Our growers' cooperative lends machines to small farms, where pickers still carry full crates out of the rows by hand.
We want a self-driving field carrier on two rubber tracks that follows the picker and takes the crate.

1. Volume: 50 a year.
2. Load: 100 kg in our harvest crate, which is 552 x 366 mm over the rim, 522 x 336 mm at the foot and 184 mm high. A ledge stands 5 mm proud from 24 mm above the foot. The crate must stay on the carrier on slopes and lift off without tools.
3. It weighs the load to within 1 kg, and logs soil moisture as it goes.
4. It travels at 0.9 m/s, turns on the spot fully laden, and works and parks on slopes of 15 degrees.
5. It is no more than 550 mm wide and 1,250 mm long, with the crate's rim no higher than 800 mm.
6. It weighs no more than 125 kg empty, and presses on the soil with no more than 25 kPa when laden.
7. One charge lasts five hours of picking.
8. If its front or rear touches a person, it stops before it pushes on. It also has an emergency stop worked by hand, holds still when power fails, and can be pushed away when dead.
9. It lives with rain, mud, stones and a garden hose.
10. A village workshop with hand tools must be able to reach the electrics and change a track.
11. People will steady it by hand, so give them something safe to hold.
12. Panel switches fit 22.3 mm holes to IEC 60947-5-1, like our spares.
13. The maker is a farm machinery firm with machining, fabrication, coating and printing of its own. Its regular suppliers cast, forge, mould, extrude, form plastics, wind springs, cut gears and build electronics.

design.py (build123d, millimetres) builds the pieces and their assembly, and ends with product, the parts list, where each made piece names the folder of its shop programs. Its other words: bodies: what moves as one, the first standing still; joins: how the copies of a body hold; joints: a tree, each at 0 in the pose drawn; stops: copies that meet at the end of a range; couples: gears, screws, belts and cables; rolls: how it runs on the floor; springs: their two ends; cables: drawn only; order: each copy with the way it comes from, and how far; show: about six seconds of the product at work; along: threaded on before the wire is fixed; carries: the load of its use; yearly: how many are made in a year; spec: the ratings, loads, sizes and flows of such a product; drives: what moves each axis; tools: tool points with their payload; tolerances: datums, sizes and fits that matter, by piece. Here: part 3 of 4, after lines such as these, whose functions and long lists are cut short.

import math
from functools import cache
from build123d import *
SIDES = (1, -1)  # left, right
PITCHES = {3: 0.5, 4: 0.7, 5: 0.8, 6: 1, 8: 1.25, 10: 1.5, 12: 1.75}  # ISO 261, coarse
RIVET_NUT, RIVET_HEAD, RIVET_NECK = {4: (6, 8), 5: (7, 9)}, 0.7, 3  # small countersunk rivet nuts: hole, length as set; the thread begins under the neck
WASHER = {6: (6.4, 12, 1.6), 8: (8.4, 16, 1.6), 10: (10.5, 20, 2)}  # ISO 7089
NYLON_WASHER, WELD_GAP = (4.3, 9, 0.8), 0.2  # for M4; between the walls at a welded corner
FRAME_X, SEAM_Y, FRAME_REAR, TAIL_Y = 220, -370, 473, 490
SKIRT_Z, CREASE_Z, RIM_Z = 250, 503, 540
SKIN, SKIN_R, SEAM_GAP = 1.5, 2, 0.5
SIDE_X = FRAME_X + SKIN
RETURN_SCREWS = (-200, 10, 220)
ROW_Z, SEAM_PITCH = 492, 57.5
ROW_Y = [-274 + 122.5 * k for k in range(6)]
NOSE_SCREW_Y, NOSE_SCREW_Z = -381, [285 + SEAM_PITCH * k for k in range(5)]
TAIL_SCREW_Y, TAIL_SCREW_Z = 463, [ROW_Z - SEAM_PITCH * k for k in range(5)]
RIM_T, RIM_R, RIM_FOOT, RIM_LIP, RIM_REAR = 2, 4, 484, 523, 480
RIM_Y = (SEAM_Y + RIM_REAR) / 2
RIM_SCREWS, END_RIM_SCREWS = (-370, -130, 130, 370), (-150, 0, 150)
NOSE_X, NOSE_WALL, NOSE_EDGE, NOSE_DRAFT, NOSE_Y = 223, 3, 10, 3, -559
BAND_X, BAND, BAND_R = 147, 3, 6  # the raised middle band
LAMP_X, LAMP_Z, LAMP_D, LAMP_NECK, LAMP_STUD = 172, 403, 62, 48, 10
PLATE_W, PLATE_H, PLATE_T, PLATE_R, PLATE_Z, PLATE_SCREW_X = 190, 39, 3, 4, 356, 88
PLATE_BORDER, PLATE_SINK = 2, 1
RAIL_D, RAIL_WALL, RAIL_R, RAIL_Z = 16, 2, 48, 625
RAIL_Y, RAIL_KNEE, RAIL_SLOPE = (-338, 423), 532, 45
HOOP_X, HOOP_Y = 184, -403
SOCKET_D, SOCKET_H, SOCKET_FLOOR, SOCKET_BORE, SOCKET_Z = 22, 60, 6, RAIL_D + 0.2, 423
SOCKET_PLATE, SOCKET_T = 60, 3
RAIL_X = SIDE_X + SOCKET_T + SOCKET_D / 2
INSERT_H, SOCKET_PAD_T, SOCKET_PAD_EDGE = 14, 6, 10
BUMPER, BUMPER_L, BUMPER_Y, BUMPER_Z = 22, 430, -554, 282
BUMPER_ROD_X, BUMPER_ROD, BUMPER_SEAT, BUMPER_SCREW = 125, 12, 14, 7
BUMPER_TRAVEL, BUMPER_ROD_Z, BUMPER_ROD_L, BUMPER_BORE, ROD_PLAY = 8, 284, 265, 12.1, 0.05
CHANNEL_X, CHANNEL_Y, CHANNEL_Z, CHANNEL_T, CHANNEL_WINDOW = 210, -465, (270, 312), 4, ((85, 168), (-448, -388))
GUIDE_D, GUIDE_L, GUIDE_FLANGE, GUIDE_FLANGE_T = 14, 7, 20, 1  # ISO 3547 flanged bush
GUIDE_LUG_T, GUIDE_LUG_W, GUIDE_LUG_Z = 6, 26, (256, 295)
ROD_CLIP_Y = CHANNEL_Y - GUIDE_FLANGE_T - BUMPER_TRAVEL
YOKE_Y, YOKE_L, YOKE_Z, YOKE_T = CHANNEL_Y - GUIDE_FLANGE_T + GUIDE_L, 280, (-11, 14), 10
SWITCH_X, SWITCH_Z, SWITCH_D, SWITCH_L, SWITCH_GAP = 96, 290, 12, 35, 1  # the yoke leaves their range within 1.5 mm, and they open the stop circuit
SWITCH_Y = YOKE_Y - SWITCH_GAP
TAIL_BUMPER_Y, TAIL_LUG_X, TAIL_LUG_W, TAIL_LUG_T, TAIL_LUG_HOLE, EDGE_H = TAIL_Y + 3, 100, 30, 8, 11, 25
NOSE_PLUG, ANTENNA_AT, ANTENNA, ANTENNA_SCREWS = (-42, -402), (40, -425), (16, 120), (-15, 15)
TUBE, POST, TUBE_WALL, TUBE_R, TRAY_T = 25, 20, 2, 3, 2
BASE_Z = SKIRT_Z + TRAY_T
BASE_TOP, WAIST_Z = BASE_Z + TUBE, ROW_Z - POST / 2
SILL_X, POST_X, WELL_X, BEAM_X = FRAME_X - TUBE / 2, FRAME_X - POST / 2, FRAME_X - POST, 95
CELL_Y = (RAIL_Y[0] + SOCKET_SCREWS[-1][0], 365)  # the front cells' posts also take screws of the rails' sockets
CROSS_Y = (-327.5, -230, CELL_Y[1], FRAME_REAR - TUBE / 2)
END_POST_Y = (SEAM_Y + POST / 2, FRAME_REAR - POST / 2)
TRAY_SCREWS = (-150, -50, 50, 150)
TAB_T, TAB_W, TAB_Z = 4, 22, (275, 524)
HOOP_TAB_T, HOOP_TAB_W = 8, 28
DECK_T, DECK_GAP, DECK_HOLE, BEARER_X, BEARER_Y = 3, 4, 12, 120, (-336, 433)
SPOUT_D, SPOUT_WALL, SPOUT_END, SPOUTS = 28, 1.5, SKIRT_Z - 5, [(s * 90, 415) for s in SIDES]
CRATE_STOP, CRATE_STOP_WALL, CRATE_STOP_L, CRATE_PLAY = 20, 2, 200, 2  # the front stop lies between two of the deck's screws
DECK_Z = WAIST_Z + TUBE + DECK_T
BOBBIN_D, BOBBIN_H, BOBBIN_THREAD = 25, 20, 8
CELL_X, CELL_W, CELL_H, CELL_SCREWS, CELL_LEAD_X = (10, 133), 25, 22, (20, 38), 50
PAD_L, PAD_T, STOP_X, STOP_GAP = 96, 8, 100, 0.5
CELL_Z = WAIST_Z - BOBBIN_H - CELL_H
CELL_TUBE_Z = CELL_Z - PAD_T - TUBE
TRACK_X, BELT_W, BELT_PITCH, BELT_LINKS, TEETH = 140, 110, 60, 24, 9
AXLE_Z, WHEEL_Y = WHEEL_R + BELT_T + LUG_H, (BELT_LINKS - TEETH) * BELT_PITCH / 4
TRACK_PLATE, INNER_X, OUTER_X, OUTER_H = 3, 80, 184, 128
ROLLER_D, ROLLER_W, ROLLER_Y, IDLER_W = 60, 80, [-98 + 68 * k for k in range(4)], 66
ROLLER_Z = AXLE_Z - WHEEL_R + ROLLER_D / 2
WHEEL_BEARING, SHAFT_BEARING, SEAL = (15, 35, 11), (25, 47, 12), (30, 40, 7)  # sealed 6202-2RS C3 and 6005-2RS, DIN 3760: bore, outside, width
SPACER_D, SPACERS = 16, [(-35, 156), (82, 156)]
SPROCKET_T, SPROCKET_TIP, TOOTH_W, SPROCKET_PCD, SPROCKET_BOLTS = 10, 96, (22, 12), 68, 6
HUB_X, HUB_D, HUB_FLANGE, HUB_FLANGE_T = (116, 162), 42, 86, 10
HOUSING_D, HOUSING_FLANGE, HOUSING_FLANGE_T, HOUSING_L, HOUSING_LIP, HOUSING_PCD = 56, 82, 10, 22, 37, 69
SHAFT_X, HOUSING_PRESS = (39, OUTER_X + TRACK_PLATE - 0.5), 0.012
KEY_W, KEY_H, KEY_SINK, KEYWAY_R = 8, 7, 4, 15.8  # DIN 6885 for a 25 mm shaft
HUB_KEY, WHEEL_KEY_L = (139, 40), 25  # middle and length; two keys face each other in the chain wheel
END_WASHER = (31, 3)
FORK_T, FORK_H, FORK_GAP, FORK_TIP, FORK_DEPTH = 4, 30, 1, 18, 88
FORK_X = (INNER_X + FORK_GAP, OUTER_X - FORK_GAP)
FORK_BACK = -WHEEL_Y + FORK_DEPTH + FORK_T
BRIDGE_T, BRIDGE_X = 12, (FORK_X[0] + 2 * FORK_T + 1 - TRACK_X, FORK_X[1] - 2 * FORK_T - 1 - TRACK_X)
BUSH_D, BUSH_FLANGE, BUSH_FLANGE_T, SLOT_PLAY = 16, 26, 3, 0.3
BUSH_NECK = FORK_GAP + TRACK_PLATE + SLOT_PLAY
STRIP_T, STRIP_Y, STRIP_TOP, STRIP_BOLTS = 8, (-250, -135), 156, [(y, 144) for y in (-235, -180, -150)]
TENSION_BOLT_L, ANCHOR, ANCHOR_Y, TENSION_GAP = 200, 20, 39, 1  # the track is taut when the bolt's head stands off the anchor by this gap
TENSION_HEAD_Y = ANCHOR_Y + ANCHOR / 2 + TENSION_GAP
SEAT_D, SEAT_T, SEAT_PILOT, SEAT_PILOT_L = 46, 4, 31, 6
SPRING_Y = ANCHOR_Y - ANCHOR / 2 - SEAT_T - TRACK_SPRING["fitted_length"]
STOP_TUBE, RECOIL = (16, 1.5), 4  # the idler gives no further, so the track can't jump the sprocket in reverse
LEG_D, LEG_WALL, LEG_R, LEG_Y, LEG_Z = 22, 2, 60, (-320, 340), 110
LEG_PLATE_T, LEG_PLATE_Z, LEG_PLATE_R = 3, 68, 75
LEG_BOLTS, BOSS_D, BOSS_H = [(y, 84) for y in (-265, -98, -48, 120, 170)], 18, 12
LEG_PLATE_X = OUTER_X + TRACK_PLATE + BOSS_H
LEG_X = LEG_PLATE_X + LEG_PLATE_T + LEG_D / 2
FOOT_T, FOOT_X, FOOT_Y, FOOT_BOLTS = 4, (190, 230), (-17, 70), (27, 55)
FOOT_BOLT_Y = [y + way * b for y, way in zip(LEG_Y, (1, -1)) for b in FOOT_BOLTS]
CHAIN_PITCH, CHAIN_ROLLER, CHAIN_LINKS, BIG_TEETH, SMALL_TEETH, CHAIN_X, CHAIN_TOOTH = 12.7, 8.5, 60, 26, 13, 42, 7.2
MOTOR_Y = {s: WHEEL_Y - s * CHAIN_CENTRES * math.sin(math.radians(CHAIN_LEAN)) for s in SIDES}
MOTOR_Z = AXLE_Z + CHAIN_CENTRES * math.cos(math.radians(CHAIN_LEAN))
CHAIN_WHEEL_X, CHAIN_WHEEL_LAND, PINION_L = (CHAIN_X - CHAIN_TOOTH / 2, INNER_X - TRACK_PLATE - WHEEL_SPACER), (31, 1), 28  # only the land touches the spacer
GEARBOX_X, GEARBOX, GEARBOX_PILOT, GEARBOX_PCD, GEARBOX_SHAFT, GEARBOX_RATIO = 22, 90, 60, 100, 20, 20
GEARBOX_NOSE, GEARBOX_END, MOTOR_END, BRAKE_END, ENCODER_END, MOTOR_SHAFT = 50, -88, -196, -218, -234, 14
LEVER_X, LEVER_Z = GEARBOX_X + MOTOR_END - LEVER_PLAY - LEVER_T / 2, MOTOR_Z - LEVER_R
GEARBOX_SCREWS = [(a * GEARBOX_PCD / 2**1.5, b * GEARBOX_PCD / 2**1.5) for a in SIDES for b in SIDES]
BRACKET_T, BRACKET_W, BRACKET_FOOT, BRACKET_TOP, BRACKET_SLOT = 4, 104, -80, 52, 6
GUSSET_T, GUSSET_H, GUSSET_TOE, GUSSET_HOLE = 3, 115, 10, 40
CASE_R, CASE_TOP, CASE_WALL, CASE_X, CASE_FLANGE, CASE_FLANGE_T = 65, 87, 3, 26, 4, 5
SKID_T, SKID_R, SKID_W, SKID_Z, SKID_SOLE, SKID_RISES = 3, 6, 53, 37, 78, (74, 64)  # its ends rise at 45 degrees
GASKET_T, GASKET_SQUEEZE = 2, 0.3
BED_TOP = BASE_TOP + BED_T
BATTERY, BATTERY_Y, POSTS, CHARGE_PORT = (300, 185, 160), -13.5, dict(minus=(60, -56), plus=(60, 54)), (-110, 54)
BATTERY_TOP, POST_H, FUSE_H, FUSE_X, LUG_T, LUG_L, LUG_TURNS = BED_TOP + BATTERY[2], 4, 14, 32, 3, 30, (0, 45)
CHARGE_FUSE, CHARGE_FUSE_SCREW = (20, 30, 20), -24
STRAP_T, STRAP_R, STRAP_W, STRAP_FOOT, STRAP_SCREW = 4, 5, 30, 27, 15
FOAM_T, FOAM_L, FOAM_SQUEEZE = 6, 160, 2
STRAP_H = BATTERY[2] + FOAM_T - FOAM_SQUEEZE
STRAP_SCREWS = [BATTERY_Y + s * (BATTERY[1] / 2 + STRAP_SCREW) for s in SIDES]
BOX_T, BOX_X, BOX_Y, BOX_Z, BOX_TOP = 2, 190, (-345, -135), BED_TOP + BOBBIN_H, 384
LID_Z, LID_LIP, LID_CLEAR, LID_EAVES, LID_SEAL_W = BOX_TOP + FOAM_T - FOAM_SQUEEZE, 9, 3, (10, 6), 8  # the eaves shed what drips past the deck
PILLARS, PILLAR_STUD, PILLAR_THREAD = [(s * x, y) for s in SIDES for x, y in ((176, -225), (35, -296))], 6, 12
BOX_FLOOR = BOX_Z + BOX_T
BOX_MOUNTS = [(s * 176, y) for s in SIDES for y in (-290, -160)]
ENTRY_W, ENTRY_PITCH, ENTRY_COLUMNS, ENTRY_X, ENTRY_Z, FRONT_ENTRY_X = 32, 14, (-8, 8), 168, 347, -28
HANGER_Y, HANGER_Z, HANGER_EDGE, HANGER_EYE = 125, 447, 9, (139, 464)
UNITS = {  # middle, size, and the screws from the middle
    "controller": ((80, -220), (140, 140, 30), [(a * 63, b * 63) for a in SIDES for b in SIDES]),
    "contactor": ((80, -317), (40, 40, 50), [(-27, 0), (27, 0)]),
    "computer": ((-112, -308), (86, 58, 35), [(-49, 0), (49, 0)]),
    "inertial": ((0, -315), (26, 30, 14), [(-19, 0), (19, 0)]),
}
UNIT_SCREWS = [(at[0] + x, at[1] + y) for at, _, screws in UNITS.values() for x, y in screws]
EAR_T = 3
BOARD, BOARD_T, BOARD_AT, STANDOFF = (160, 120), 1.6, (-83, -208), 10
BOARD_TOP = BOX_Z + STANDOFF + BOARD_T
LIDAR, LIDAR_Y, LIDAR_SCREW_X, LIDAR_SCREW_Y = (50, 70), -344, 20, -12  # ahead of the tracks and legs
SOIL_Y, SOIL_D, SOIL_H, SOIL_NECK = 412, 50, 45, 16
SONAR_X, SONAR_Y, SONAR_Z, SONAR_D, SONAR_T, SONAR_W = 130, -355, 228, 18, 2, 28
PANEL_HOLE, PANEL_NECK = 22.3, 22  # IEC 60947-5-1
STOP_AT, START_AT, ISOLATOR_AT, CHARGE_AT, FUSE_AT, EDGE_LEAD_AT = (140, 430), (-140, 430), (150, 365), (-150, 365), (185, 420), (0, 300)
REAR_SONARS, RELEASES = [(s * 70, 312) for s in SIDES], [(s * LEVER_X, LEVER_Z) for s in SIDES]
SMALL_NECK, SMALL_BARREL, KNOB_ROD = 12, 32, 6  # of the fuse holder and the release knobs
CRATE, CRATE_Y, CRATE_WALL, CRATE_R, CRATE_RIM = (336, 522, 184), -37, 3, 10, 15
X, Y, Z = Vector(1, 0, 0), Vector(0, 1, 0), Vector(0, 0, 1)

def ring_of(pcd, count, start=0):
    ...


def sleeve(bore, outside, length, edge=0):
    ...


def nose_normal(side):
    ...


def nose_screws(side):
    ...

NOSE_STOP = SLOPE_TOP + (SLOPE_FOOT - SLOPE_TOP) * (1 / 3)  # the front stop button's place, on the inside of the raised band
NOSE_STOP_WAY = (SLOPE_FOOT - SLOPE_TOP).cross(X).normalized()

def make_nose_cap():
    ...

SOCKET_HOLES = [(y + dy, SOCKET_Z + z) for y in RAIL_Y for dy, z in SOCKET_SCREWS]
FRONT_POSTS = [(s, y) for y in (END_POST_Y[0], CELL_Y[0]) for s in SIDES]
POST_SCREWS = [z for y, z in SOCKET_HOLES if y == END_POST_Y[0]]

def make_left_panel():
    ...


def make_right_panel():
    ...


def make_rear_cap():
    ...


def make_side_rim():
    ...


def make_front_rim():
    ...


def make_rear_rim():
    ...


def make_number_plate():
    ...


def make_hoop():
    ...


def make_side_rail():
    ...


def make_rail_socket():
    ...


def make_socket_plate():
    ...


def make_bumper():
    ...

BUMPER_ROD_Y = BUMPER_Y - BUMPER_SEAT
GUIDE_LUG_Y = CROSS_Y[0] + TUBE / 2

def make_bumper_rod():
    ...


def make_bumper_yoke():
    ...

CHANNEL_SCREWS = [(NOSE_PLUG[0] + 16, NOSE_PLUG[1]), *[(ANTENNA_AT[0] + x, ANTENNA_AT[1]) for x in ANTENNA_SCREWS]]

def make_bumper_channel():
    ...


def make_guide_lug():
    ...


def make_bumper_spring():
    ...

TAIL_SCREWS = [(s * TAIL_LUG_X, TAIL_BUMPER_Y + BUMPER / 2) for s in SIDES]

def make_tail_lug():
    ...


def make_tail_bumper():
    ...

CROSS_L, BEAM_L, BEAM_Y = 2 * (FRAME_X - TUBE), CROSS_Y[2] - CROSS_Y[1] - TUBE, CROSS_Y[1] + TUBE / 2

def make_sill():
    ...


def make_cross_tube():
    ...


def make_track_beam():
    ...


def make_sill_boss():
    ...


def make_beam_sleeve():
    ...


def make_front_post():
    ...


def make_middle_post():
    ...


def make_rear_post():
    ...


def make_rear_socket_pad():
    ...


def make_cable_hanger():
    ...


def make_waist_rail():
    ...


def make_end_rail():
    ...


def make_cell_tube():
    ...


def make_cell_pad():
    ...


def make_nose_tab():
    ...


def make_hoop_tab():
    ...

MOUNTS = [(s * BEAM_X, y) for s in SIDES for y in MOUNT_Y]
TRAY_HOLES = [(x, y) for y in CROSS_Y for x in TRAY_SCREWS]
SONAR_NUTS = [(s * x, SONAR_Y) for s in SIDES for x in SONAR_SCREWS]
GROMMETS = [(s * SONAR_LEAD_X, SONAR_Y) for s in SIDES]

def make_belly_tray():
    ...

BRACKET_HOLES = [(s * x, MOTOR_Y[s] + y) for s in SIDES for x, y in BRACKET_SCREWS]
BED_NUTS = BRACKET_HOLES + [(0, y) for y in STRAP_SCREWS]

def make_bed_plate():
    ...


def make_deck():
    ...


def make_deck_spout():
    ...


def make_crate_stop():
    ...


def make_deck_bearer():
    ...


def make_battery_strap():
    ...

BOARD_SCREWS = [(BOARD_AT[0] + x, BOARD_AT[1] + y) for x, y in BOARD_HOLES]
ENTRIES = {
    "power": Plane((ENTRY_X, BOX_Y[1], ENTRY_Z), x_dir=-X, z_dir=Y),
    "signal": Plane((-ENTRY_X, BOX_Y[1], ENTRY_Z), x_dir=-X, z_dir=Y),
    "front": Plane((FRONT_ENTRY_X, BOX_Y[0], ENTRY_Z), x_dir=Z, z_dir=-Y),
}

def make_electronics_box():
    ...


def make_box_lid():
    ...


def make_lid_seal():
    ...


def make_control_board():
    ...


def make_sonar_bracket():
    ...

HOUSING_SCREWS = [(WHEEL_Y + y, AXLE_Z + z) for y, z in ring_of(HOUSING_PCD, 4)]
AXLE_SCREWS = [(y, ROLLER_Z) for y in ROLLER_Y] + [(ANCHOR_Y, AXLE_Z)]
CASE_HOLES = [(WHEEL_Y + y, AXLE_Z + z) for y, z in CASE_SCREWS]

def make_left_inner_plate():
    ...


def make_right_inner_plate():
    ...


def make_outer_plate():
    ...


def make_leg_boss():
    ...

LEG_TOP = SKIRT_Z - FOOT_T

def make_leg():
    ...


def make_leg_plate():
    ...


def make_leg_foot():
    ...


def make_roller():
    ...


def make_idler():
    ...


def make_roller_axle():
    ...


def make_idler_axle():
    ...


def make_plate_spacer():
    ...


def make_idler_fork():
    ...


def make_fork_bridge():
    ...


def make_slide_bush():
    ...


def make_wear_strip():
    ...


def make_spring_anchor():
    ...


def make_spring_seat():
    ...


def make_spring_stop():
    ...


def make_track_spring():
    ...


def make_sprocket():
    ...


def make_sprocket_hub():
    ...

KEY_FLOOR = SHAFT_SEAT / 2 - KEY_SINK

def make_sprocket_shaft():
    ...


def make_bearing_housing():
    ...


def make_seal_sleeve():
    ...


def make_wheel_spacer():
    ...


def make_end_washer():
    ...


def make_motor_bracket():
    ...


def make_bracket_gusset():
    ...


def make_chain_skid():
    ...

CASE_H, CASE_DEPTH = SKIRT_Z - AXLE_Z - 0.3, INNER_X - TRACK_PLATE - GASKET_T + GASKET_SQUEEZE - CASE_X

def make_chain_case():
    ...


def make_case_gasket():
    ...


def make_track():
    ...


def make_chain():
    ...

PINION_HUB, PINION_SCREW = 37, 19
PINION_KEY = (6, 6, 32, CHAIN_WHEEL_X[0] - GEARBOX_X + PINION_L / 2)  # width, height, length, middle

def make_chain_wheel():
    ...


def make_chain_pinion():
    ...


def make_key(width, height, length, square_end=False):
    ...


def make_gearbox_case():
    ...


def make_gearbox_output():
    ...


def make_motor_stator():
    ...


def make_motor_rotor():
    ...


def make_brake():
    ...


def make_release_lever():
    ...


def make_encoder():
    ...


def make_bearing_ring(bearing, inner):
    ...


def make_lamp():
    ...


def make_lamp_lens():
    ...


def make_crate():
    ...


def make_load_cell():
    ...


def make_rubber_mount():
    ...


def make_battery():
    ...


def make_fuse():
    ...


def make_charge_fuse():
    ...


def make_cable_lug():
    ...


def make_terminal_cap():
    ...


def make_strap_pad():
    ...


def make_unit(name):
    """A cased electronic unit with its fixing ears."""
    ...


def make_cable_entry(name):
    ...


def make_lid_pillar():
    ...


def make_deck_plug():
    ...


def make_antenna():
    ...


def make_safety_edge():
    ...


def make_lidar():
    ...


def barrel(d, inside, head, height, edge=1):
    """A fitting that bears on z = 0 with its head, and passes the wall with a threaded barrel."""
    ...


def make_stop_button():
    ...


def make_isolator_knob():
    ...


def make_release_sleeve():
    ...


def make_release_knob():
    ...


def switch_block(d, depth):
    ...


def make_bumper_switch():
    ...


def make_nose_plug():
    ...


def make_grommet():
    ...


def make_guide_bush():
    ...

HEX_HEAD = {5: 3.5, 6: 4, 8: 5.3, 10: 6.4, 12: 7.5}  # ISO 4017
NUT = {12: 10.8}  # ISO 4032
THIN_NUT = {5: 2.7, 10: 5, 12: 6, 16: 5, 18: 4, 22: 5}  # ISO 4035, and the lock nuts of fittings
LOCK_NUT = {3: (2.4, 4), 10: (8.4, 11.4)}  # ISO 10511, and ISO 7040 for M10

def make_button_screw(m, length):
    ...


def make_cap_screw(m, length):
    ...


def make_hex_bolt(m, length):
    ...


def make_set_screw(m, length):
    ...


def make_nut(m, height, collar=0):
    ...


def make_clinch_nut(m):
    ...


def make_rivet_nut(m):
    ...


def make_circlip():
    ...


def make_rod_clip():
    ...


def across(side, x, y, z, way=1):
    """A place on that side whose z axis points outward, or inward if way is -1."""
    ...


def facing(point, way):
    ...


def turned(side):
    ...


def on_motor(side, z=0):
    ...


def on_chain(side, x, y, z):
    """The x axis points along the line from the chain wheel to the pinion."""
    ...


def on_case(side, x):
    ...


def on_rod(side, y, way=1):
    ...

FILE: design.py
def behind(at, depth, dx=0, dz=0):
    """A point inside the rear cap."""
    return at[0] + dx, TAIL_IN - depth, at[1] + dz


def on_tail(at, way=1):
    """On the rear cap's outside, or on its inside if way is -1."""
    return facing((at[0], TAIL_Y if way > 0 else TAIL_IN, at[1]), Y * way)


LENGTHWISE, CROSSWISE, OVER = Rot(-90, 0, 0), Rot(0, 90, 0), Rot(180, 0, 0)
INNER_BACK, OUTER_BACK = INNER_X - TRACK_PLATE, OUTER_X + TRACK_PLATE
FACES = ((INNER_BACK, -1), (OUTER_BACK, 1))  # the far face of each track plate, and the way it looks
WHEELS = [(y, ROLLER_Z, ROLLER_W) for y in ROLLER_Y] + [(-WHEEL_Y, AXLE_Z, IDLER_W)]
CELLS = [(s, y) for y in CELL_Y for s in SIDES]
STOP_BOLT_Z = CELL_Z - STOP_GAP - HEX_HEAD[5]
TAIL_IN = TAIL_Y - SKIN
RAIL_FEET = [(s * HOOP_X, HOOP_Y, WAIST_Z) for s in SIDES] + [(s * RAIL_X, y, SOCKET_Z) for s in SIDES for y in RAIL_Y]
TERMINALS = [(*POSTS["minus"], BATTERY_TOP + POST_H), (POSTS["plus"][0] + FUSE_X, POSTS["plus"][1], BATTERY_TOP + POST_H + FUSE_H), (*POSTS["plus"], BATTERY_TOP + POST_H)]  # two lugs, the fuse
LUGS, STRAP_TOP = [Pos(*p) * Rot(0, 0, turn) for p, turn in zip(TERMINALS, LUG_TURNS)], BED_TOP + STRAP_H + STRAP_T
RIVET_NUTS = [  # the tube that holds it, its mouth, and the way that this looks
    *[(f"Cross tube-{n}", (x, y, BASE_Z), -Z) for n, y in enumerate(CROSS_Y, 1) for x in TRAY_SCREWS],
    *[(f"End rail-{n}", (x, y + s * POST / 2, ROW_Z), Y * s) for n, (s, y) in enumerate(zip(SIDES, END_POST_Y), 1) for x in END_RIM_SCREWS],
    *[nut for n, s in enumerate(SIDES, 1) for nut in (
        *[(f"Sill-{n}", (s * SILL_X, y, BASE_Z), -Z) for y in RETURN_SCREWS],
        *[(f"Waist rail-{n}", (s * FRAME_X, y, ROW_Z), X * s) for y in ROW_Y],
        *[(f"Waist rail-{n}", (s * WELL_X, RIM_Y + y, ROW_Z), X * -s) for y in RIM_SCREWS],
        *[(f"{tube}-{n}", (s * FRAME_X, TAIL_SCREW_Y, z), X * s) for tube, z in zip(("Waist rail", *["Rear post"] * 3, "Sill"), TAIL_SCREW_Z)],
        *[(f"Front post-{n + 2 * k}", (s * FRAME_X, y, z), X * s) for k, (_, y) in enumerate(FRONT_POSTS[::2]) for z in POST_SCREWS])],
]

if __name__ == "__main__":
    wheel_seats = [across(s, TRACK_X + way * w / 2, y, z, -way) for s in SIDES for y, z, w in WHEELS for way in (-1, 1)]
    housing_seats = [across(s, x, WHEEL_Y, AXLE_Z, -way) for s in SIDES for x, way in FACES]
    strip_seats = [across(s, x, y, z, way) for s in SIDES for x, way in FACES for y, z in STRIP_BOLTS]
    spacer_seats = [across(s, OUTER_BACK, y, z) for s in SIDES for y, z in SPACERS]
    leg_seats = [across(s, LEG_PLATE_X + LEG_PLATE_T, y, z) for s in SIDES for y, z in LEG_BOLTS]
    gearbox_seats = [on_motor(s, BRACKET_T) * Pos(x, y) for s in SIDES for x, y in GEARBOX_SCREWS]
    cell_seats = [Pos(s * x, y, CELL_Z + CELL_H) for s, y in CELLS for x in CELL_SCREWS]
    load_seats = [Pos(s * BEARER_X, y, CELL_Z) * OVER for s, y in CELLS]
    bush_seats = [across(s, x, -WHEEL_Y, AXLE_Z, way) for s in SIDES for x, way in zip(FORK_X, (-1, 1))]
    shaft_ends = [across(s, x, WHEEL_Y, AXLE_Z, way) for s in SIDES for x, way in ((CHAIN_WHEEL_X[0], -1), (OUTER_BACK, 1))]
    pinion_seats = [on_chain(s, CHAIN_WHEEL_X[0], MOTOR_Y[s], MOTOR_Z) for s in SIDES]
    plate_seats = [Plane((0, NOSE_Y - BAND, PLATE_Z), x_dir=X, z_dir=-Y).location, Plane((0, TAIL_Y, PLATE_Z), x_dir=X, z_dir=Y).location]
    lamp_seats = [facing((s * LAMP_X, NOSE_Y, LAMP_Z), -Y) for s in SIDES]
    tail_seats = [Pos(x, y, BASE_TOP + TAIL_LUG_T) for x, y in TAIL_SCREWS]
    flange_seats = [Pos(x, y, SKIRT_Z - TRACK_PLATE) * OVER for x, y in MOUNTS]
    on_washer = {m: Pos(0, 0, size[2]) for m, size in WASHER.items()}

    def each(piece, places):
        return [place * piece for place in places]

    m4 = {length: make_button_screw(4, length) for length in (8, 10, 12)}
    assembly = Compound(children=[
        # Frame
        *each(make_sill(), [Pos(s * SILL_X, SEAM_Y, BASE_Z + TUBE / 2) * LENGTHWISE for s in SIDES]),  # Sill
        *each(make_cross_tube(), [Pos(-CROSS_L / 2, y, BASE_Z + TUBE / 2) * CROSSWISE for y in CROSS_Y]),  # Cross tube
        *each(make_track_beam(), [Pos(s * BEAM_X, BEAM_Y, BASE_Z + TUBE / 2) * LENGTHWISE for s in SIDES]),  # Track beam
        *each(make_sill_boss(), [Pos(s * SILL_X, y, BASE_Z) for s in SIDES for y in FOOT_BOLT_Y]),  # Sill boss
        *each(make_beam_sleeve(), [Pos(x, y, BASE_Z) for x, y in MOUNTS]),  # Beam sleeve
        *each(make_front_post(), [Pos(s * POST_X, y, BASE_TOP) * turned(s) for s, y in FRONT_POSTS]),  # Front post
        *each(make_middle_post(), [Pos(s * POST_X, CELL_Y[1], BASE_TOP) * turned(-s) for s in SIDES]),  # Middle post
        *each(make_rear_post(), [Pos(s * POST_X, END_POST_Y[1], BASE_TOP) * turned(s) for s in SIDES]),  # Rear post
        *each(make_waist_rail(), [Pos(s * POST_X, SEAM_Y, ROW_Z) * LENGTHWISE * turned(s) for s in SIDES]),  # Waist rail
        *each(make_end_rail(), [Pos(-WELL_X, y, ROW_Z) * CROSSWISE * turned(s) for s, y in zip(SIDES, END_POST_Y)]),  # End rail
        *each(make_cell_tube(), [Pos(-WELL_X, y, CELL_TUBE_Z + TUBE / 2) * CROSSWISE for y in CELL_Y]),  # Cell tube
        *each(make_cell_pad(), [Pos(0, y, CELL_Z - PAD_T) for y in CELL_Y]),  # Cell pad
        *each(make_nose_tab(), [Pos(nose_screws(s)[0] - Z * NOSE_SCREW_Z[0] - nose_normal(s) * (NOSE_WALL + TAB_T / 2)) * Rot(0, 0, -s * NOSE_DRAFT) for s in SIDES]),  # Nose tab
        *each(make_hoop_tab(), [Pos(s * HOOP_X, HOOP_Y, WAIST_Z - HOOP_TAB_T) for s in SIDES]),  # Hoop tab
        *each(make_rear_socket_pad(), [Pos(s * (FRAME_X - SOCKET_PAD_T / 2), 0, 0) for s in SIDES]),  # Rear socket pad
        *each(make_cable_hanger(), [Pos(0, HANGER_Y, 0) * turned(s) for s in SIDES]),  # Cable hanger
        make_bumper_channel(),  # Bumper channel-1
        *each(make_guide_lug(), [Pos(s * BUMPER_ROD_X, GUIDE_LUG_Y, 0) for s in SIDES]),  # Guide lug
        *each(make_tail_lug(), [Pos(x, y, BASE_TOP) for x, y in TAIL_SCREWS]),  # Tail lug
        *each(make_rivet_nut(4), [facing(at, way) for _, at, way in RIVET_NUTS]),  # Rivet nut
        Pos(0, 0, SKIRT_Z) * make_belly_tray(),  # Belly tray-1
        Pos(0, 0, BASE_TOP) * make_bed_plate(),  # Bed plate-1
        *each(m4[10], [Pos(x, y, SKIRT_Z) * OVER for x, y in TRAY_HOLES]),  # Tray screw
        *each(make_clinch_nut(6), [Pos(x, y, BASE_TOP) * OVER for x, y in BED_NUTS]),  # Bed nut
        # Track units
        make_left_inner_plate(),  # Left inner plate-1
        make_right_inner_plate(),  # Right inner plate-1
        *each(make_chain_skid(), [Pos(s * (INNER_BACK - SKID_W / 2), WHEEL_Y, SKID_Z) for s in SIDES]),  # Chain skid
        *each(make_outer_plate(), [Pos(s * (OUTER_X + TRACK_PLATE / 2), 0, 0) for s in SIDES]),  # Outer plate
        *each(make_leg_boss(), [across(s, OUTER_BACK, y, z) for s in SIDES for y, z in LEG_BOLTS]),  # Leg boss
        *each(make_track(), [Pos(s * TRACK_X, 0, AXLE_Z) for s in SIDES]),  # Track
        *each(make_roller(), [across(s, TRACK_X, y, ROLLER_Z) for s in SIDES for y in ROLLER_Y]),  # Roller
        *each(make_roller_axle(), [across(s, INNER_X, y, ROLLER_Z) for s in SIDES for y in ROLLER_Y]),  # Roller axle
        *each(make_idler(), [across(s, TRACK_X, -WHEEL_Y, AXLE_Z) for s in SIDES]),  # Idler
        *each(make_idler_axle(), [across(s, FORK_X[0] + FORK_T, -WHEEL_Y, AXLE_Z) for s in SIDES]),  # Idler axle
        *each(make_bearing_ring(WHEEL_BEARING, True), wheel_seats),  # Wheel bearing inner ring
        *each(make_bearing_ring(WHEEL_BEARING, False), wheel_seats),  # Wheel bearing outer ring
        *each(make_circlip(), wheel_seats),  # Circlip
        *each(make_plate_spacer(), [across(s, INNER_X, y, z) for s in SIDES for y, z in SPACERS]),  # Plate spacer
        *each(make_button_screw(8, 16), [across(s, INNER_BACK, y, z, -1) for s in SIDES for y, z in AXLE_SCREWS + SPACERS]),  # Inner axle screw
        *each(make_button_screw(8, 16), [across(s, OUTER_BACK, y, z) for s in SIDES for y, z in AXLE_SCREWS]),  # Outer axle screw
        *each(sleeve(*WASHER[8]), spacer_seats),  # Spacer washer
        *each(make_hex_bolt(8, 16), [p * on_washer[8] for p in spacer_seats]),  # Spacer bolt
        *each(sleeve(*WASHER[10]), flange_seats),  # Frame washer
        *each(make_hex_bolt(10, 50), [Pos(x, y, BED_TOP) for x, y in MOUNTS]),  # Frame bolt
        *each(make_nut(10, *LOCK_NUT[10]), [p * on_washer[10] for p in flange_seats]),  # Frame nut
        # Tensioners
        *each(make_idler_fork(), [Pos(s * TRACK_X, -WHEEL_Y, AXLE_Z) * Rot(0, 90 - 90 * s, 0) for s in SIDES]),  # Idler fork
        *each(make_fork_bridge(), [Pos(s * TRACK_X, FORK_BACK, AXLE_Z) * Rot(0, 90 - 90 * s, 0) for s in SIDES]),  # Fork bridge
        *each(make_slide_bush(), bush_seats),  # Slide bush
        *each(make_button_screw(8, 25), [p * Pos(0, 0, BUSH_NECK + BUSH_FLANGE_T) for p in bush_seats]),  # Idler screw
        *each(make_wear_strip(), [Pos(s * x, 0, 0) for s in SIDES for x in (INNER_X + STRIP_T / 2, OUTER_X - STRIP_T / 2)]),  # Wear strip
        *each(sleeve(*WASHER[8]), strip_seats),  # Strip washer
        *each(make_hex_bolt(8, 12), [p * on_washer[8] for p in strip_seats]),  # Strip bolt
        *each(make_hex_bolt(12, TENSION_BOLT_L), [on_rod(s, TENSION_HEAD_Y) for s in SIDES]),  # Tension bolt
        *each(make_nut(12, NUT[12]), [on_rod(s, SPRING_Y - SEAT_T, -1) for s in SIDES]),  # Tension nut
        *each(make_nut(12, THIN_NUT[12]), [on_rod(s, y, way) for s in SIDES for y, way in ((FORK_BACK + BRIDGE_T, 1), (SPRING_Y - SEAT_T - NUT[12], -1))]),  # Tension lock nut
        *each(make_spring_seat(), [on_rod(s, y, way) for s in SIDES for y, way in ((SPRING_Y - SEAT_T, 1), (ANCHOR_Y - ANCHOR / 2, -1))]),  # Spring seat
        *each(make_track_spring(), [on_rod(s, SPRING_Y) for s in SIDES]),  # Track spring
        *each(make_spring_stop(), [on_rod(s, SPRING_Y + SEAT_PILOT_L + RECOIL) for s in SIDES]),  # Spring stop
        *each(make_spring_anchor(), [across(s, INNER_X, ANCHOR_Y, AXLE_Z) for s in SIDES]),  # Spring anchor
        # Sprockets
        *each(make_sprocket(), [across(s, TRACK_X, WHEEL_Y, AXLE_Z) for s in SIDES]),  # Sprocket
        *each(make_sprocket_hub(), [across(s, HUB_X[0], WHEEL_Y, AXLE_Z) for s in SIDES]),  # Sprocket hub
        *each(make_cap_screw(8, 20), [across(s, TRACK_X + SPROCKET_T / 2, WHEEL_Y, AXLE_Z) * Pos(*p) for s in SIDES for p in ring_of(SPROCKET_PCD, SPROCKET_BOLTS)]),  # Sprocket screw

        *each(make_sprocket_shaft(), [across(s, SHAFT_X[0], WHEEL_Y, AXLE_Z) for s in SIDES]),  # Sprocket shaft
        *each(make_key(KEY_W, KEY_H, HUB_KEY[1]), [across(s, HUB_KEY[0], WHEEL_Y, AXLE_Z) * Pos(KEY_FLOOR, 0) for s in SIDES]),  # Hub key
        *each(make_key(KEY_W, KEY_H, WHEEL_KEY_L, True), [across(s, SHAFT_X[0] + WHEEL_KEY_L / 2, WHEEL_Y, AXLE_Z) * turned(way) * Pos(KEY_FLOOR, 0) for s in SIDES for way in SIDES]),  # Wheel key
        *each(make_bearing_housing(), housing_seats),  # Bearing housing
        *each(make_bearing_ring(SHAFT_BEARING, True), housing_seats),  # Shaft bearing inner ring
        *each(make_bearing_ring(SHAFT_BEARING, False), housing_seats),  # Shaft bearing outer ring
        *each(sleeve(*SEAL), [p * Pos(0, 0, HOUSING_L - SEAL[2]) for p in housing_seats]),  # Shaft seal
        *each(make_button_screw(6, 12), [across(s, x, y, z, way) for s in SIDES for x, way in FACES for y, z in HOUSING_SCREWS]),  # Housing screw
        *each(make_seal_sleeve(), [across(s, HUB_X[1], WHEEL_Y, AXLE_Z) for s in SIDES]),  # Seal sleeve
        *each(make_wheel_spacer(), [across(s, CHAIN_WHEEL_X[1], WHEEL_Y, AXLE_Z) for s in SIDES]),  # Wheel spacer
        *each(make_end_washer(), shaft_ends),  # End washer
        *each(make_button_screw(8, 16), [p * Pos(0, 0, END_WASHER[1]) for p in shaft_ends]),  # End screw
        # Legs
        *each(make_leg(), [Pos(s * LEG_X, 0, 0) for s in SIDES]),  # Leg
        *each(make_leg_plate(), [Pos(s * (LEG_PLATE_X + LEG_PLATE_T / 2), 0, 0) for s in SIDES]),  # Leg plate
        *each(make_leg_foot(), [Pos(s * LEG_X, y, SKIRT_Z - FOOT_T / 2) * Rot(0, 90 - 90 * s, 0) * Rot(90 - 90 * way, 0, 0) for s in SIDES for y, way in zip(LEG_Y, SIDES)]),  # Leg foot
        *each(sleeve(*WASHER[8]), leg_seats),  # Leg washer
        *each(make_hex_bolt(8, 16), [p * on_washer[8] for p in leg_seats]),  # Leg bolt
        *each(make_cap_screw(8, 20), [Pos(s * SILL_X, y, LEG_TOP) * OVER for s in SIDES for y in FOOT_BOLT_Y]),  # Foot screw
        # Drives
        *each(make_motor_bracket(), [Pos(0, MOTOR_Y[s], BED_TOP) * turned(s) for s in SIDES]),  # Motor bracket
        *each(make_bracket_gusset(), [Pos(0, MOTOR_Y[s] + way * (BRACKET_W + GUSSET_T) / 2, BED_TOP) * turned(s) for s in SIDES for way in SIDES]),  # Bracket gusset
        *each(make_cap_screw(6, 12), [Pos(x, y, BED_TOP + BRACKET_T) for x, y in BRACKET_HOLES]),  # Bracket screw
        *each(make_gearbox_case(), [on_motor(s) for s in SIDES]),  # Gearbox case
        *each(make_gearbox_output(), [on_chain(s, GEARBOX_X, MOTOR_Y[s], MOTOR_Z) for s in SIDES]),  # Gearbox output
        *each(make_motor_stator(), [on_motor(s) for s in SIDES]),  # Motor stator
        *each(make_motor_rotor(), [on_motor(s) for s in SIDES]),  # Motor rotor
        *each(make_brake(), [on_motor(s) for s in SIDES]),  # Brake
        *each(sleeve(MOTOR_SHAFT, 60, 6.6), [on_motor(s, MOTOR_END - 6.8) for s in SIDES]),  # Brake disc
        *each(make_release_lever(), [on_motor(s, LEVER_X - GEARBOX_X) for s in SIDES]),  # Release lever
        *each(make_encoder(), [on_motor(s) for s in SIDES]),  # Encoder
        *each(sleeve(*WASHER[6]), gearbox_seats),  # Gearbox washer
        *each(make_hex_bolt(6, 16), [p * on_washer[6] for p in gearbox_seats]),  # Gearbox bolt
        *each(make_chain_pinion(), pinion_seats),  # Chain pinion
        *each(make_key(*PINION_KEY[:3]), [on_chain(s, GEARBOX_X + PINION_KEY[3], MOTOR_Y[s], MOTOR_Z) * Pos(GEARBOX_SHAFT / 2 - 3.5, 0) for s in SIDES]),  # Pinion key
        *each(make_set_screw(5, 8), [p * facing((-GEARBOX_SHAFT / 2 - 8, 0, PINION_SCREW), -X) for p in pinion_seats]),  # Pinion screw
        *each(make_chain_wheel(), [across(s, CHAIN_WHEEL_X[0], WHEEL_Y, AXLE_Z) for s in SIDES]),  # Chain wheel
        *each(make_chain(), [on_chain(s, CHAIN_X, WHEEL_Y, AXLE_Z) for s in SIDES]),  # Chain
        *each(make_chain_case(), [on_case(s, CASE_X) for s in SIDES]),  # Chain case
        *each(make_case_gasket(), [on_case(s, INNER_BACK - GASKET_T) for s in SIDES]),  # Case gasket
        *each(make_clinch_nut(5), [across(s, INNER_X, y, z) for s in SIDES for y, z in CASE_HOLES]),  # Case nut
        *each(make_cap_screw(5, 12), [across(s, CASE_X + CASE_DEPTH - CASE_FLANGE_T, y, z, -1) for s in SIDES for y, z in CASE_HOLES]),  # Case screw
        # Bumpers
        Pos(0, BUMPER_Y, BUMPER_Z) * make_bumper(),  # Bumper-1
        *each(make_bumper_rod(), [Pos(s * BUMPER_ROD_X, BUMPER_ROD_Y, BUMPER_ROD_Z) * LENGTHWISE for s in SIDES]),  # Bumper rod
        *each(make_rod_clip(), [Pos(s * BUMPER_ROD_X, ROD_CLIP_Y, BUMPER_ROD_Z) * Rot(90, 0, 0) for s in SIDES]),  # Rod clip
        Pos(0, YOKE_Y, BUMPER_ROD_Z) * make_bumper_yoke(),  # Bumper yoke-1
        *each(make_bumper_spring(), [Pos(s * BUMPER_ROD_X, YOKE_Y + YOKE_T, BUMPER_ROD_Z) * LENGTHWISE for s in SIDES]),  # Bumper spring
        *each(guide := make_guide_bush(), [facing((s * BUMPER_ROD_X, CHANNEL_Y - GUIDE_FLANGE_T, BUMPER_ROD_Z), Y) for s in SIDES]),  # Front guide bush
        *each(guide, [facing((s * BUMPER_ROD_X, GUIDE_LUG_Y + GUIDE_LUG_T + GUIDE_FLANGE_T, BUMPER_ROD_Z), -Y) for s in SIDES]),  # Rear guide bush
        *each(make_set_screw(5, 5), [Pos(s * BUMPER_ROD_X, y, BUMPER_ROD_Z - BUMPER_ROD / 2 - 5) * OVER for y in (YOKE_Y + YOKE_T / 2, BUMPER_Y - BUMPER_SCREW) for s in SIDES]),  # Bumper screw
        *each(make_bumper_switch(), [facing((s * SWITCH_X, SWITCH_Y, SWITCH_Z), -Y) for s in SIDES]),  # Bumper switch
        *each(make_nut(12, THIN_NUT[12]), [facing((s * SWITCH_X, CHANNEL_Y, SWITCH_Z), -Y) for s in SIDES]),  # Switch nut
        Pos(0, TAIL_SCREWS[0][1], BASE_TOP) * make_tail_bumper(),  # Tail bumper-1
        Pos(0, TAIL_BUMPER_Y + BUMPER, BASE_TOP - BUMPER / 2) * make_safety_edge(),  # Safety edge-1
        *each(sleeve(*WASHER[8]), tail_seats),  # Tail washer
        *each(make_button_screw(8, 25), [p * on_washer[8] for p in tail_seats]),  # Tail screw
        # Sensors
        Pos(0, LIDAR_Y, SKIRT_Z) * make_lidar(),  # Lidar-1
        *each(make_button_screw(3, 6), [Pos(s * LIDAR_SCREW_X, LIDAR_Y + LIDAR_SCREW_Y, BASE_Z) for s in SIDES]),  # Lidar screw
        Pos(0, SOIL_Y, SKIRT_Z) * OVER * barrel(SOIL_NECK, 12, SOIL_D, SOIL_H, 4),  # Soil sensor-1
        Pos(0, SOIL_Y, BASE_Z) * make_nut(SOIL_NECK, THIN_NUT[SOIL_NECK]),  # Soil sensor nut-1
        *each(make_sonar_bracket(), [Pos(0, SONAR_Y, 0) * turned(s) for s in SIDES]),  # Sonar bracket
        *each(make_clinch_nut(4), [Pos(x, y, BASE_Z) for x, y in SONAR_NUTS]),  # Tray nut
        *each(m4[8], [Pos(x, y, SKIRT_Z - SONAR_T) * OVER for x, y in SONAR_NUTS]),  # Sonar screw
        *each(barrel(SONAR_D, 12, 24, 30), [across(s, SONAR_X + SONAR_T, SONAR_Y, SONAR_Z) for s in SIDES] + [on_tail(at) for at in REAR_SONARS]),  # Sonar
        *each(make_nut(SONAR_D, THIN_NUT[SONAR_D]), [across(s, SONAR_X, SONAR_Y, SONAR_Z, -1) for s in SIDES] + [on_tail(at, -1) for at in REAR_SONARS]),  # Sonar nut
        *each(make_grommet(), [Pos(x, y, SKIRT_Z) for x, y in GROMMETS] + [facing((s * HANGER_EYE[0], HANGER_Y - BOX_T / 2, HANGER_EYE[1]), Y) for s in SIDES] + [facing(behind(EDGE_LEAD_AT, 0), Y)]),  # Grommet
        # Supply and electronics
        Pos(0, BATTERY_Y, BED_TOP) * make_battery(),  # Battery-1
        Pos(0, BATTERY_Y, BED_TOP) * make_battery_strap(),  # Battery strap-1
        Pos(0, BATTERY_Y, BED_TOP + STRAP_H) * make_strap_pad(),  # Strap pad-1
        *each(make_cap_screw(6, 12), [Pos(0, y, BED_TOP + STRAP_T) for y in STRAP_SCREWS]),  # Strap screw
        Pos(*TERMINALS[2]) * make_fuse(),  # Main fuse-1
        Pos(0, CHARGE_PORT[1], STRAP_TOP) * make_charge_fuse(),  # Charge fuse-1
        Pos(0, CHARGE_PORT[1] + CHARGE_FUSE_SCREW, STRAP_TOP + STRAP_T) * m4[8],  # Fuse screw-1
        *each(make_cable_lug(), LUGS),  # Cable lug
        *each(make_hex_bolt(8, 12), [Pos(x, y, z + LUG_T) for x, y, z in TERMINALS]),  # Terminal bolt
        *each(make_terminal_cap(), [Pos(x, y, z + LUG_T) for x, y, z in TERMINALS]),  # Terminal cap
        *each(make_rubber_mount(), [Pos(x, y, BED_TOP) for x, y in BOX_MOUNTS] + [Pos(s * BEARER_X, y, CELL_Z + CELL_H) for s, y in CELLS]),  # Rubber mount
        *each(make_button_screw(6, 10), [Pos(x, y, BASE_TOP) * OVER for x, y in BOX_MOUNTS]),  # Mount screw
        make_electronics_box(),  # Electronics box-1
        make_box_lid(),  # Box lid-1
        Pos(0, 0, LID_Z) * make_lid_seal(),  # Lid seal-1
        *each(make_button_screw(6, 8), [Pos(x, y, BOX_FLOOR) for x, y in BOX_MOUNTS]),  # Box screw
        *each(make_clinch_nut(4), [Pos(x, y, BOX_Z) * OVER for x, y in UNIT_SCREWS + PILLARS]),  # Box nut
        *each(make_lid_pillar(), [Pos(x, y, BOX_FLOOR) for x, y in PILLARS]),  # Lid pillar
        *each(sleeve(*NYLON_WASHER), [Pos(x, y, LID_Z + BOX_T) for x, y in PILLARS]),  # Lid washer
        *each(m4[10], [Pos(x, y, LID_Z + BOX_T + NYLON_WASHER[2]) for x, y in PILLARS]),  # Lid screw
        Pos(*UNITS["controller"][0], BOX_FLOOR) * make_unit("controller"),  # Motor controller-1
        Pos(*UNITS["contactor"][0], BOX_FLOOR) * make_unit("contactor"),  # Contactor-1
        Pos(*UNITS["computer"][0], BOX_FLOOR) * make_unit("computer"),  # Computer-1
        Pos(*UNITS["inertial"][0], BOX_FLOOR) * make_unit("inertial"),  # Inertial unit-1
        *each(m4[8], [Pos(x, y, BOX_FLOOR + EAR_T) for x, y in UNIT_SCREWS]),  # Unit screw
        *each(sleeve(3, 4.2, STANDOFF), [Pos(x, y, BOX_Z) for x, y in BOARD_SCREWS]),  # Standoff
        Pos(*BOARD_AT, BOARD_TOP - BOARD_T) * make_control_board(),  # Control board-1
        *each(make_button_screw(3, 6), [Pos(x, y, BOARD_TOP) for x, y in BOARD_SCREWS]),  # Board screw
        ENTRIES["power"].location * make_cable_entry("power"),  # Power entry-1
        ENTRIES["signal"].location * make_cable_entry("signal"),  # Signal entry-1
        ENTRIES["front"].location * make_cable_entry("front"),  # Front entry-1
        *each(make_cable_entry("hanger"), [Plane((s * ENTRY_X, HANGER_Y + BOX_T / 2, HANGER_Z), x_dir=X, z_dir=Y).location for s in SIDES]),  # Cable entry
        Pos(*NOSE_PLUG, CHANNEL_Z[1]) * make_nose_plug(),  # Nose plug-1
        Pos(*ANTENNA_AT, CHANNEL_Z[1]) * make_antenna(),  # Antenna-1
        *each(m4[8], [Pos(x, y, CHANNEL_Z[1] + EAR_T) for x, y in CHANNEL_SCREWS]),  # Plug screw
        # Weighing deck
        *each(make_load_cell(), [Pos(0, y, CELL_Z + CELL_H / 2) * turned(s) for s, y in CELLS]),  # Load cell
        *each(sleeve(*WASHER[6]), cell_seats + load_seats),  # Cell washer
        *each(make_cap_screw(6, 30), [p * on_washer[6] for p in cell_seats]),  # Cell screw
        *each(make_button_screw(6, 30), [p * on_washer[6] for p in load_seats]),  # Load screw
        *each(make_rivet_nut(5), [Pos(s * STOP_X, y, CELL_Z - PAD_T) for s, y in CELLS]),  # Overload rivet nut
        *each(make_hex_bolt(5, 16), [Pos(s * STOP_X, y, STOP_BOLT_Z) for s, y in CELLS]),  # Overload bolt
        *each(make_nut(5, THIN_NUT[5]), [Pos(s * STOP_X, y, CELL_Z - PAD_T) for s, y in CELLS]),  # Overload nut
        *each(make_deck_bearer(), [Pos(s * BEARER_X, BEARER_Y[0], WAIST_Z + TUBE / 2) * LENGTHWISE for s in SIDES]),  # Deck bearer
        Pos(0, 0, DECK_Z - DECK_T) * make_deck(),  # Deck-1
        *each(make_deck_spout(), [Pos(x, y, SPOUT_END) for x, y in SPOUTS]),  # Deck spout
        *each(make_crate_stop(), [Pos(0, CRATE_Y + s * (CRATE[1] / 2 + CRATE_PLAY), DECK_Z + CRATE_STOP / 2) * turned(s) * LENGTHWISE for s in SIDES]),  # Crate stop
        *each(make_deck_plug(), [Pos(s * BEARER_X, y, DECK_Z) for s, y in CELLS]),  # Deck plug
        *each(make_button_screw(6, 8), [Pos(s * BEARER_X, y, WAIST_Z + TUBE_WALL) for s, y in CELLS]),  # Deck screw
        Pos(0, CRATE_Y, DECK_Z) * make_crate(),  # Crate-1
        # Body
        make_left_panel(),  # Left panel-1
        make_right_panel(),  # Right panel-1
        *each(m4[10], [across(s, SIDE_X, y, ROW_Z) for s in SIDES for y in ROW_Y]),  # Panel screw
        *each(m4[12], [Pos(s * SILL_X, y, SKIRT_Z - SKIN) * OVER for s in SIDES for y in RETURN_SCREWS]),  # Skirt screw
        *each(make_socket_plate(), [Pos(s * SIDE_X, y, SOCKET_Z) * turned(s) for s in SIDES for y in RAIL_Y]),  # Socket plate
        *each(make_rail_socket(), [Pos(*p) for p in RAIL_FEET]),  # Rail socket
        *each(m4[12], [across(s, SIDE_X + SOCKET_T, y, z) for s in SIDES for y, z in SOCKET_HOLES]),  # Socket screw
        *each(make_side_rim(), [Pos(0, RIM_Y, 0) * turned(s) for s in SIDES]),  # Side rim
        make_front_rim(),  # Front rim-1
        make_rear_rim(),  # Rear rim-1
        *each(m4[10], [across(s, WELL_X - RIM_T, RIM_Y + y, ROW_Z, -1) for s in SIDES for y in RIM_SCREWS]),  # Side rim screw
        *each(m4[10], [facing((x, y + s * (POST / 2 + RIM_T), ROW_Z), Y * s) for s, y in zip(SIDES, END_POST_Y) for x in END_RIM_SCREWS]),  # End rim screw
        make_rear_cap(),  # Rear cap-1
        *each(m4[12], [across(s, SIDE_X + SKIN, TAIL_SCREW_Y, z) for s in SIDES for z in TAIL_SCREW_Z]),  # Cap screw
        *each(make_stop_button(), [on_tail(STOP_AT), facing(NOSE_STOP + NOSE_STOP_WAY * BAND, NOSE_STOP_WAY)]),  # Stop button
        *each(switch_block(32, 40), [on_tail(STOP_AT, -1), facing(NOSE_STOP, -NOSE_STOP_WAY)]),  # Stop contacts
        on_tail(START_AT) * barrel(PANEL_NECK, 14, 29, 10, 2),  # Start button-1
        on_tail(START_AT, -1) * switch_block(32, 40),  # Start contacts-1
        on_tail(ISOLATOR_AT) * make_isolator_knob(),  # Isolator knob-1
        on_tail(ISOLATOR_AT, -1) * switch_block(50, 45),  # Isolator-1
        on_tail(CHARGE_AT) * barrel(PANEL_NECK, 30, 32, 10, 2),  # Charge socket-1
        on_tail(CHARGE_AT, -1) * make_nut(PANEL_NECK, THIN_NUT[PANEL_NECK]),  # Charge socket nut-1
        on_tail(FUSE_AT) * barrel(SMALL_NECK, SMALL_BARREL, 17, 12),  # Control fuse-1
        *each(make_release_sleeve(), [on_tail(at) for at in RELEASES]),  # Release sleeve
        *each(make_release_knob(), [on_tail(at) for at in RELEASES]),  # Release knob
        *each(make_nut(SMALL_NECK, THIN_NUT[SMALL_NECK]), [on_tail(at, -1) for at in (*RELEASES, FUSE_AT)]),  # Panel nut
        make_nose_cap(),  # Nose cap-1
        *each(m4[8], [facing(p, nose_normal(s)) for s in SIDES for p in nose_screws(s)]),  # Nose screw
        *each(make_lamp(), lamp_seats),  # Lamp
        *each(make_lamp_lens(), lamp_seats),  # Lamp lens
        *each(make_nut(LAMP_STUD, THIN_NUT[LAMP_STUD]), [p * Pos(0, 0, -NOSE_WALL) * OVER for p in lamp_seats]),  # Lamp nut
        *each(make_number_plate(), plate_seats),  # Number plate
        *each(make_button_screw(3, 10), [p * Pos(s * PLATE_SCREW_X, 0, PLATE_T - PLATE_SINK) for p in plate_seats for s in SIDES]),  # Plate screw
        *each(make_nut(3, *LOCK_NUT[3]), [p * Pos(s * PLATE_SCREW_X, 0, -wall) * OVER for p, wall in zip(plate_seats, (NOSE_WALL, SKIN)) for s in SIDES]),  # Plate nut
        Pos(0, HOOP_Y, 0) * make_hoop(),  # Hoop-1
        *each(make_side_rail(), [Pos(s * RAIL_X, 0, 0) for s in SIDES]),  # Side rail
        *each(sleeve(6, RAIL_D - 2 * RAIL_WALL + 0.08, INSERT_H), [Pos(x, y, z + SOCKET_FLOOR) for x, y, z in RAIL_FEET]),  # Tube insert
        *each(make_button_screw(6, 25), [Pos(x, y, z - HOOP_TAB_T) * OVER for x, y, z in RAIL_FEET[:2]]),  # Hoop screw
        *each(make_button_screw(6, 16), [Pos(*p) * OVER for p in RAIL_FEET[2:]]),  # Rail screw
    ])


# ---------------------------------------------------------------- Product

def some(name, count, batch=0):
    """The names of count copies: the first batch, the second, and so on."""
    return [f"{name}-{batch * count + k + 1}" for k in range(count)]


def one(name, index=0):
    return f"{name}-{index + 1}"


def put(copies, way=None, travel=40):
    step = {"put": [copies] if isinstance(copies, str) else copies}
    return step if way is None else {**step, "from": list(way), "travel": travel}


def built(name, way, travel, *steps):
    """A group that is built aside, and then put in."""
    return [{"group": name, "steps": list(steps)}, put("@" + name, way, travel)]


def made(material, finish, *names):
    return {name: {"folder": name.lower().replace(" ", "_"), "material": material, "finish": finish} for name in names}


def standard(size, *names, finish="zinc steel"):
    return {name: {"bought": size, "finish": finish} for name in names}


def unit(bought, finish, material, grams, *threads):
    return {"bought": bought, "finish": finish, "material": material, "grams": grams, **({"threads": list(threads)} if threads else {})}


def thread(d, start, end, male=False, pitch=None):
    return {"male": male, "d": d, "pitch": pitch or PITCHES[d], "from": list(start), "to": list(end)}


def axial(d, start, end, male=False, pitch=None):
    return thread(d, (0, 0, start), (0, 0, end), male, pitch)


GREEN, BLACK, ZINC, ALU, DARK = "#9aaa8a paint", "black paint", "zinc steel", "aluminium", "black plastic"
STEEL, SHEET, BAR, SHAFT_STEEL, FREE_STEEL = "mild steel S235", "aluminium 5052-H32", "aluminium 6061-T6", "steel C45", "free-cutting steel 11SMnPb30"
GEARMOTOR = "braked gearmotor IP65: brushless motor 24 V 750 W 4000 rpm 1.8 Nm, planetary gearbox 20:1, spring brake 1 Nm with monitored hand release, encoder 1000 lines"
START, RELEASE = "start push button 22 mm, two NO contacts, 24 V 6 A", "twist-lock pull knob M12 with its wire, 24 mm stroke"
STOP, ISOLATOR, LAMP = "emergency stop button 22 mm, NC, 24 V 6 A", "battery isolator switch 48 V 100 A", "LED headlamp 62 mm with tinted lens, 24 V 3 W"

PIECES = {
    **made("ASA", GREEN, "Nose cap"),
    **made(SHEET, GREEN, "Left panel", "Right panel", "Rear cap", "Side rim", "Front rim", "Rear rim"),
    **made(STEEL, GREEN, "Rail socket", "Socket plate"),
    **made("stainless steel 304", "stainless steel", "Hoop", "Side rail", "Bumper rod", "Bumper spring"),
    **made(BAR, ALU, "Bumper", "Tail bumper", "Bearing housing"),
    **made(BAR, BLACK, "Number plate", "Roller", "Idler"),
    **made(SHEET, ALU, "Deck", "Electronics box", "Box lid"),
    **made(SHEET, BLACK, "Belly tray", "Sonar bracket"),
    **made("aluminium 6063-T6", ALU, "Deck bearer", "Deck spout", "Crate stop"),
    **made(STEEL, BLACK, "Sill", "Cross tube", "Track beam", "Front post", "Middle post", "Rear post", "Waist rail", "End rail", "Cell tube", "Cell pad", "Nose tab", "Hoop tab",
           "Sill boss", "Beam sleeve", "Rear socket pad", "Cable hanger", "Bed plate", "Guide lug", "Tail lug", "Chain skid", "Bracket gusset",
           "Bumper channel", "Left inner plate", "Right inner plate", "Outer plate", "Leg boss", "Leg", "Leg plate", "Leg foot", "Motor bracket"),
    **made(STEEL, ZINC, "Idler fork", "Fork bridge", "Wear strip", "Spring anchor", "Spring seat", "Spring stop", "End washer", "Bumper yoke", "Battery strap"),
    **made(FREE_STEEL, ZINC, "Plate spacer"),
    **made("phosphor bronze", "bronze", "Slide bush"),
    **made(SHAFT_STEEL, ZINC, "Roller axle", "Idler axle", "Sprocket shaft", "Sprocket hub", "Seal sleeve", "Wheel spacer"),
    **made("wear steel 450 HB", BLACK, "Sprocket"),
    **made("spring steel", BLACK, "Track spring"),
    **made("PA12", DARK, "Chain case"),
    **made("rubber NBR", "black rubber", "Case gasket"),
    **made("foam", "black rubber", "Lid seal"),
    **made("FR4", "green", "Control board"),
    "Track": unit("rubber track 110 x 60 x 24, corded, with steel cores", "black rubber", "rubber", 3400),
    "Chain": unit("roller chain ISO 606 08B-1, 60 links", "blackened steel", "steel", 530),
    # The chain wheels are stock ones, which their supplier bores and shortens to order.
    "Chain wheel": unit("chain wheel 08B-1, 26 teeth, 26.6 long, bore 25 with two keyways", "blackened steel", "steel", 630),
    "Chain pinion": unit("chain wheel 08B-1, 13 teeth, 28 long, bore 20 with keyway and set screw hole", "blackened steel", "steel", 210, thread(5, (-PINION_HUB / 2, 0, PINION_SCREW), (-GEARBOX_SHAFT / 2, 0, PINION_SCREW))),
    "Gearbox case": unit(GEARMOTOR, ALU, "steel", 1700, *[thread(6, (x, y, 0), (x, y, -12)) for x, y in GEARBOX_SCREWS]),
    "Gearbox output": unit(GEARMOTOR, "steel", "steel", 1100),
    "Motor stator": unit(GEARMOTOR, BLACK, "steel", 2400),
    "Motor rotor": unit(GEARMOTOR, "steel", "steel", 900),
    "Brake": unit(GEARMOTOR, ZINC, "steel", 480),
    "Release lever": unit(GEARMOTOR, ZINC, "steel", 50),
    "Brake disc": unit(GEARMOTOR, "dark grey paint", "steel", 60),
    "Encoder": unit(GEARMOTOR, DARK, "PC", 90),
    "Hub key": unit("parallel key DIN 6885 A 8 x 7 x 40", "steel", "steel", 17),
    "Wheel key": unit("parallel key DIN 6885 AB 8 x 7 x 25", "steel", "steel", 11),
    "Pinion key": unit("parallel key DIN 6885 A 6 x 6 x 32", "steel", "steel", 9),
    "Circlip": {**unit("circlip DIN 471 15 x 1", "blackened steel", "spring steel", 0.7), "flexible": True},
    "Shaft seal": unit("double-lip shaft seal DIN 3760 AS 30 x 40 x 7", "black rubber", "rubber NBR", 7),  # lips and rim have their interference as sold, and are drawn at nominal size
    **{name: unit("PTFE-lined flanged bush ISO 3547 12 x 14 x 7", "bronze", "steel", 3) for name in ("Front guide bush", "Rear guide bush")},
    "Rivet nut": unit("knurled countersunk rivet nut M4", ZINC, "steel", 0.8, axial(4, -RIVET_NECK, -RIVET_NUT[4][1])),
    "Overload rivet nut": unit("knurled countersunk rivet nut M5", ZINC, "steel", 1.2, axial(5, -RIVET_NECK, -RIVET_NUT[5][1])),
    "Tube insert": unit("knurled drive-in tube insert M6 for 16 x 2 tube", ZINC, "steel", 9, axial(6, 0, INSERT_H)),  # its knurl bites 0.3 into the tube, and is drawn plain
    "Rubber mount": unit("rubber bobbin mount 25 x 20, M6 female both ends", "black rubber", "rubber", 22, axial(6, 0, BOBBIN_THREAD), axial(6, BOBBIN_H, BOBBIN_H - BOBBIN_THREAD)),
    "Load cell": unit("bending beam load cell 75 kg, 2 mV/V", ALU, "aluminium", 160),
    "Crate": {**unit("harvest crate 552 x 366 x 184", "#3d7566 plastic", "PP", 1400), "prop": True},
    "Battery": unit("LiFePO4 battery 25.6 V 50 Ah with protection board and thermistor, 100 A", "dark grey plastic", "ABS", 12000,
                    *[thread(8, (x, y - BATTERY_Y, BATTERY[2] + POST_H), (x, y - BATTERY_Y, BATTERY[2] + POST_H - 14)) for x, y in POSTS.values()]),
    "Main fuse": unit("battery terminal fuse 58 V 80 A in its holder", "red plastic", "PA6", 60, thread(8, (FUSE_X, 0, FUSE_H), (FUSE_X, 0, 0))),
    "Charge fuse": unit("blade fuse 32 V 15 A in its sealed holder", DARK, "PA6", 15),
    "Control fuse": unit("cartridge fuse 5 x 20, 5 A, in its sealed panel holder", DARK, "PA6", 10, axial(SMALL_NECK, 0, -SMALL_BARREL, True, 1)),
    "Cable lug": unit("insulated cable lug 10 mm2, M8", "copper", "copper", 14),
    "Terminal cap": unit("insulating cap for an M8 bolt head", "black rubber", "TPE", 2),
    "Strap pad": unit(f"self-adhesive foam tape {STRAP_W} x {FOAM_T}", "black rubber", "foam", 4),
    "Motor controller": unit("two-channel brushless motor controller 24 V, 2 x 60 A, CAN, with precharge", ALU, "aluminium", 650),
    "Contactor": unit("DC contactor 100 A, coil 24 V", DARK, "PA6", 190),
    "Computer": unit("embedded computer 24 V 10 W with radio, CAN and Ethernet", "dark grey paint", "aluminium", 260),
    "Inertial unit": unit("inertial sensor 5 V", "orange plastic", "ABS", 20),
    "Antenna": unit("antenna 2.4 to 8 GHz on a foot, with coaxial lead", DARK, "ASA", 40),
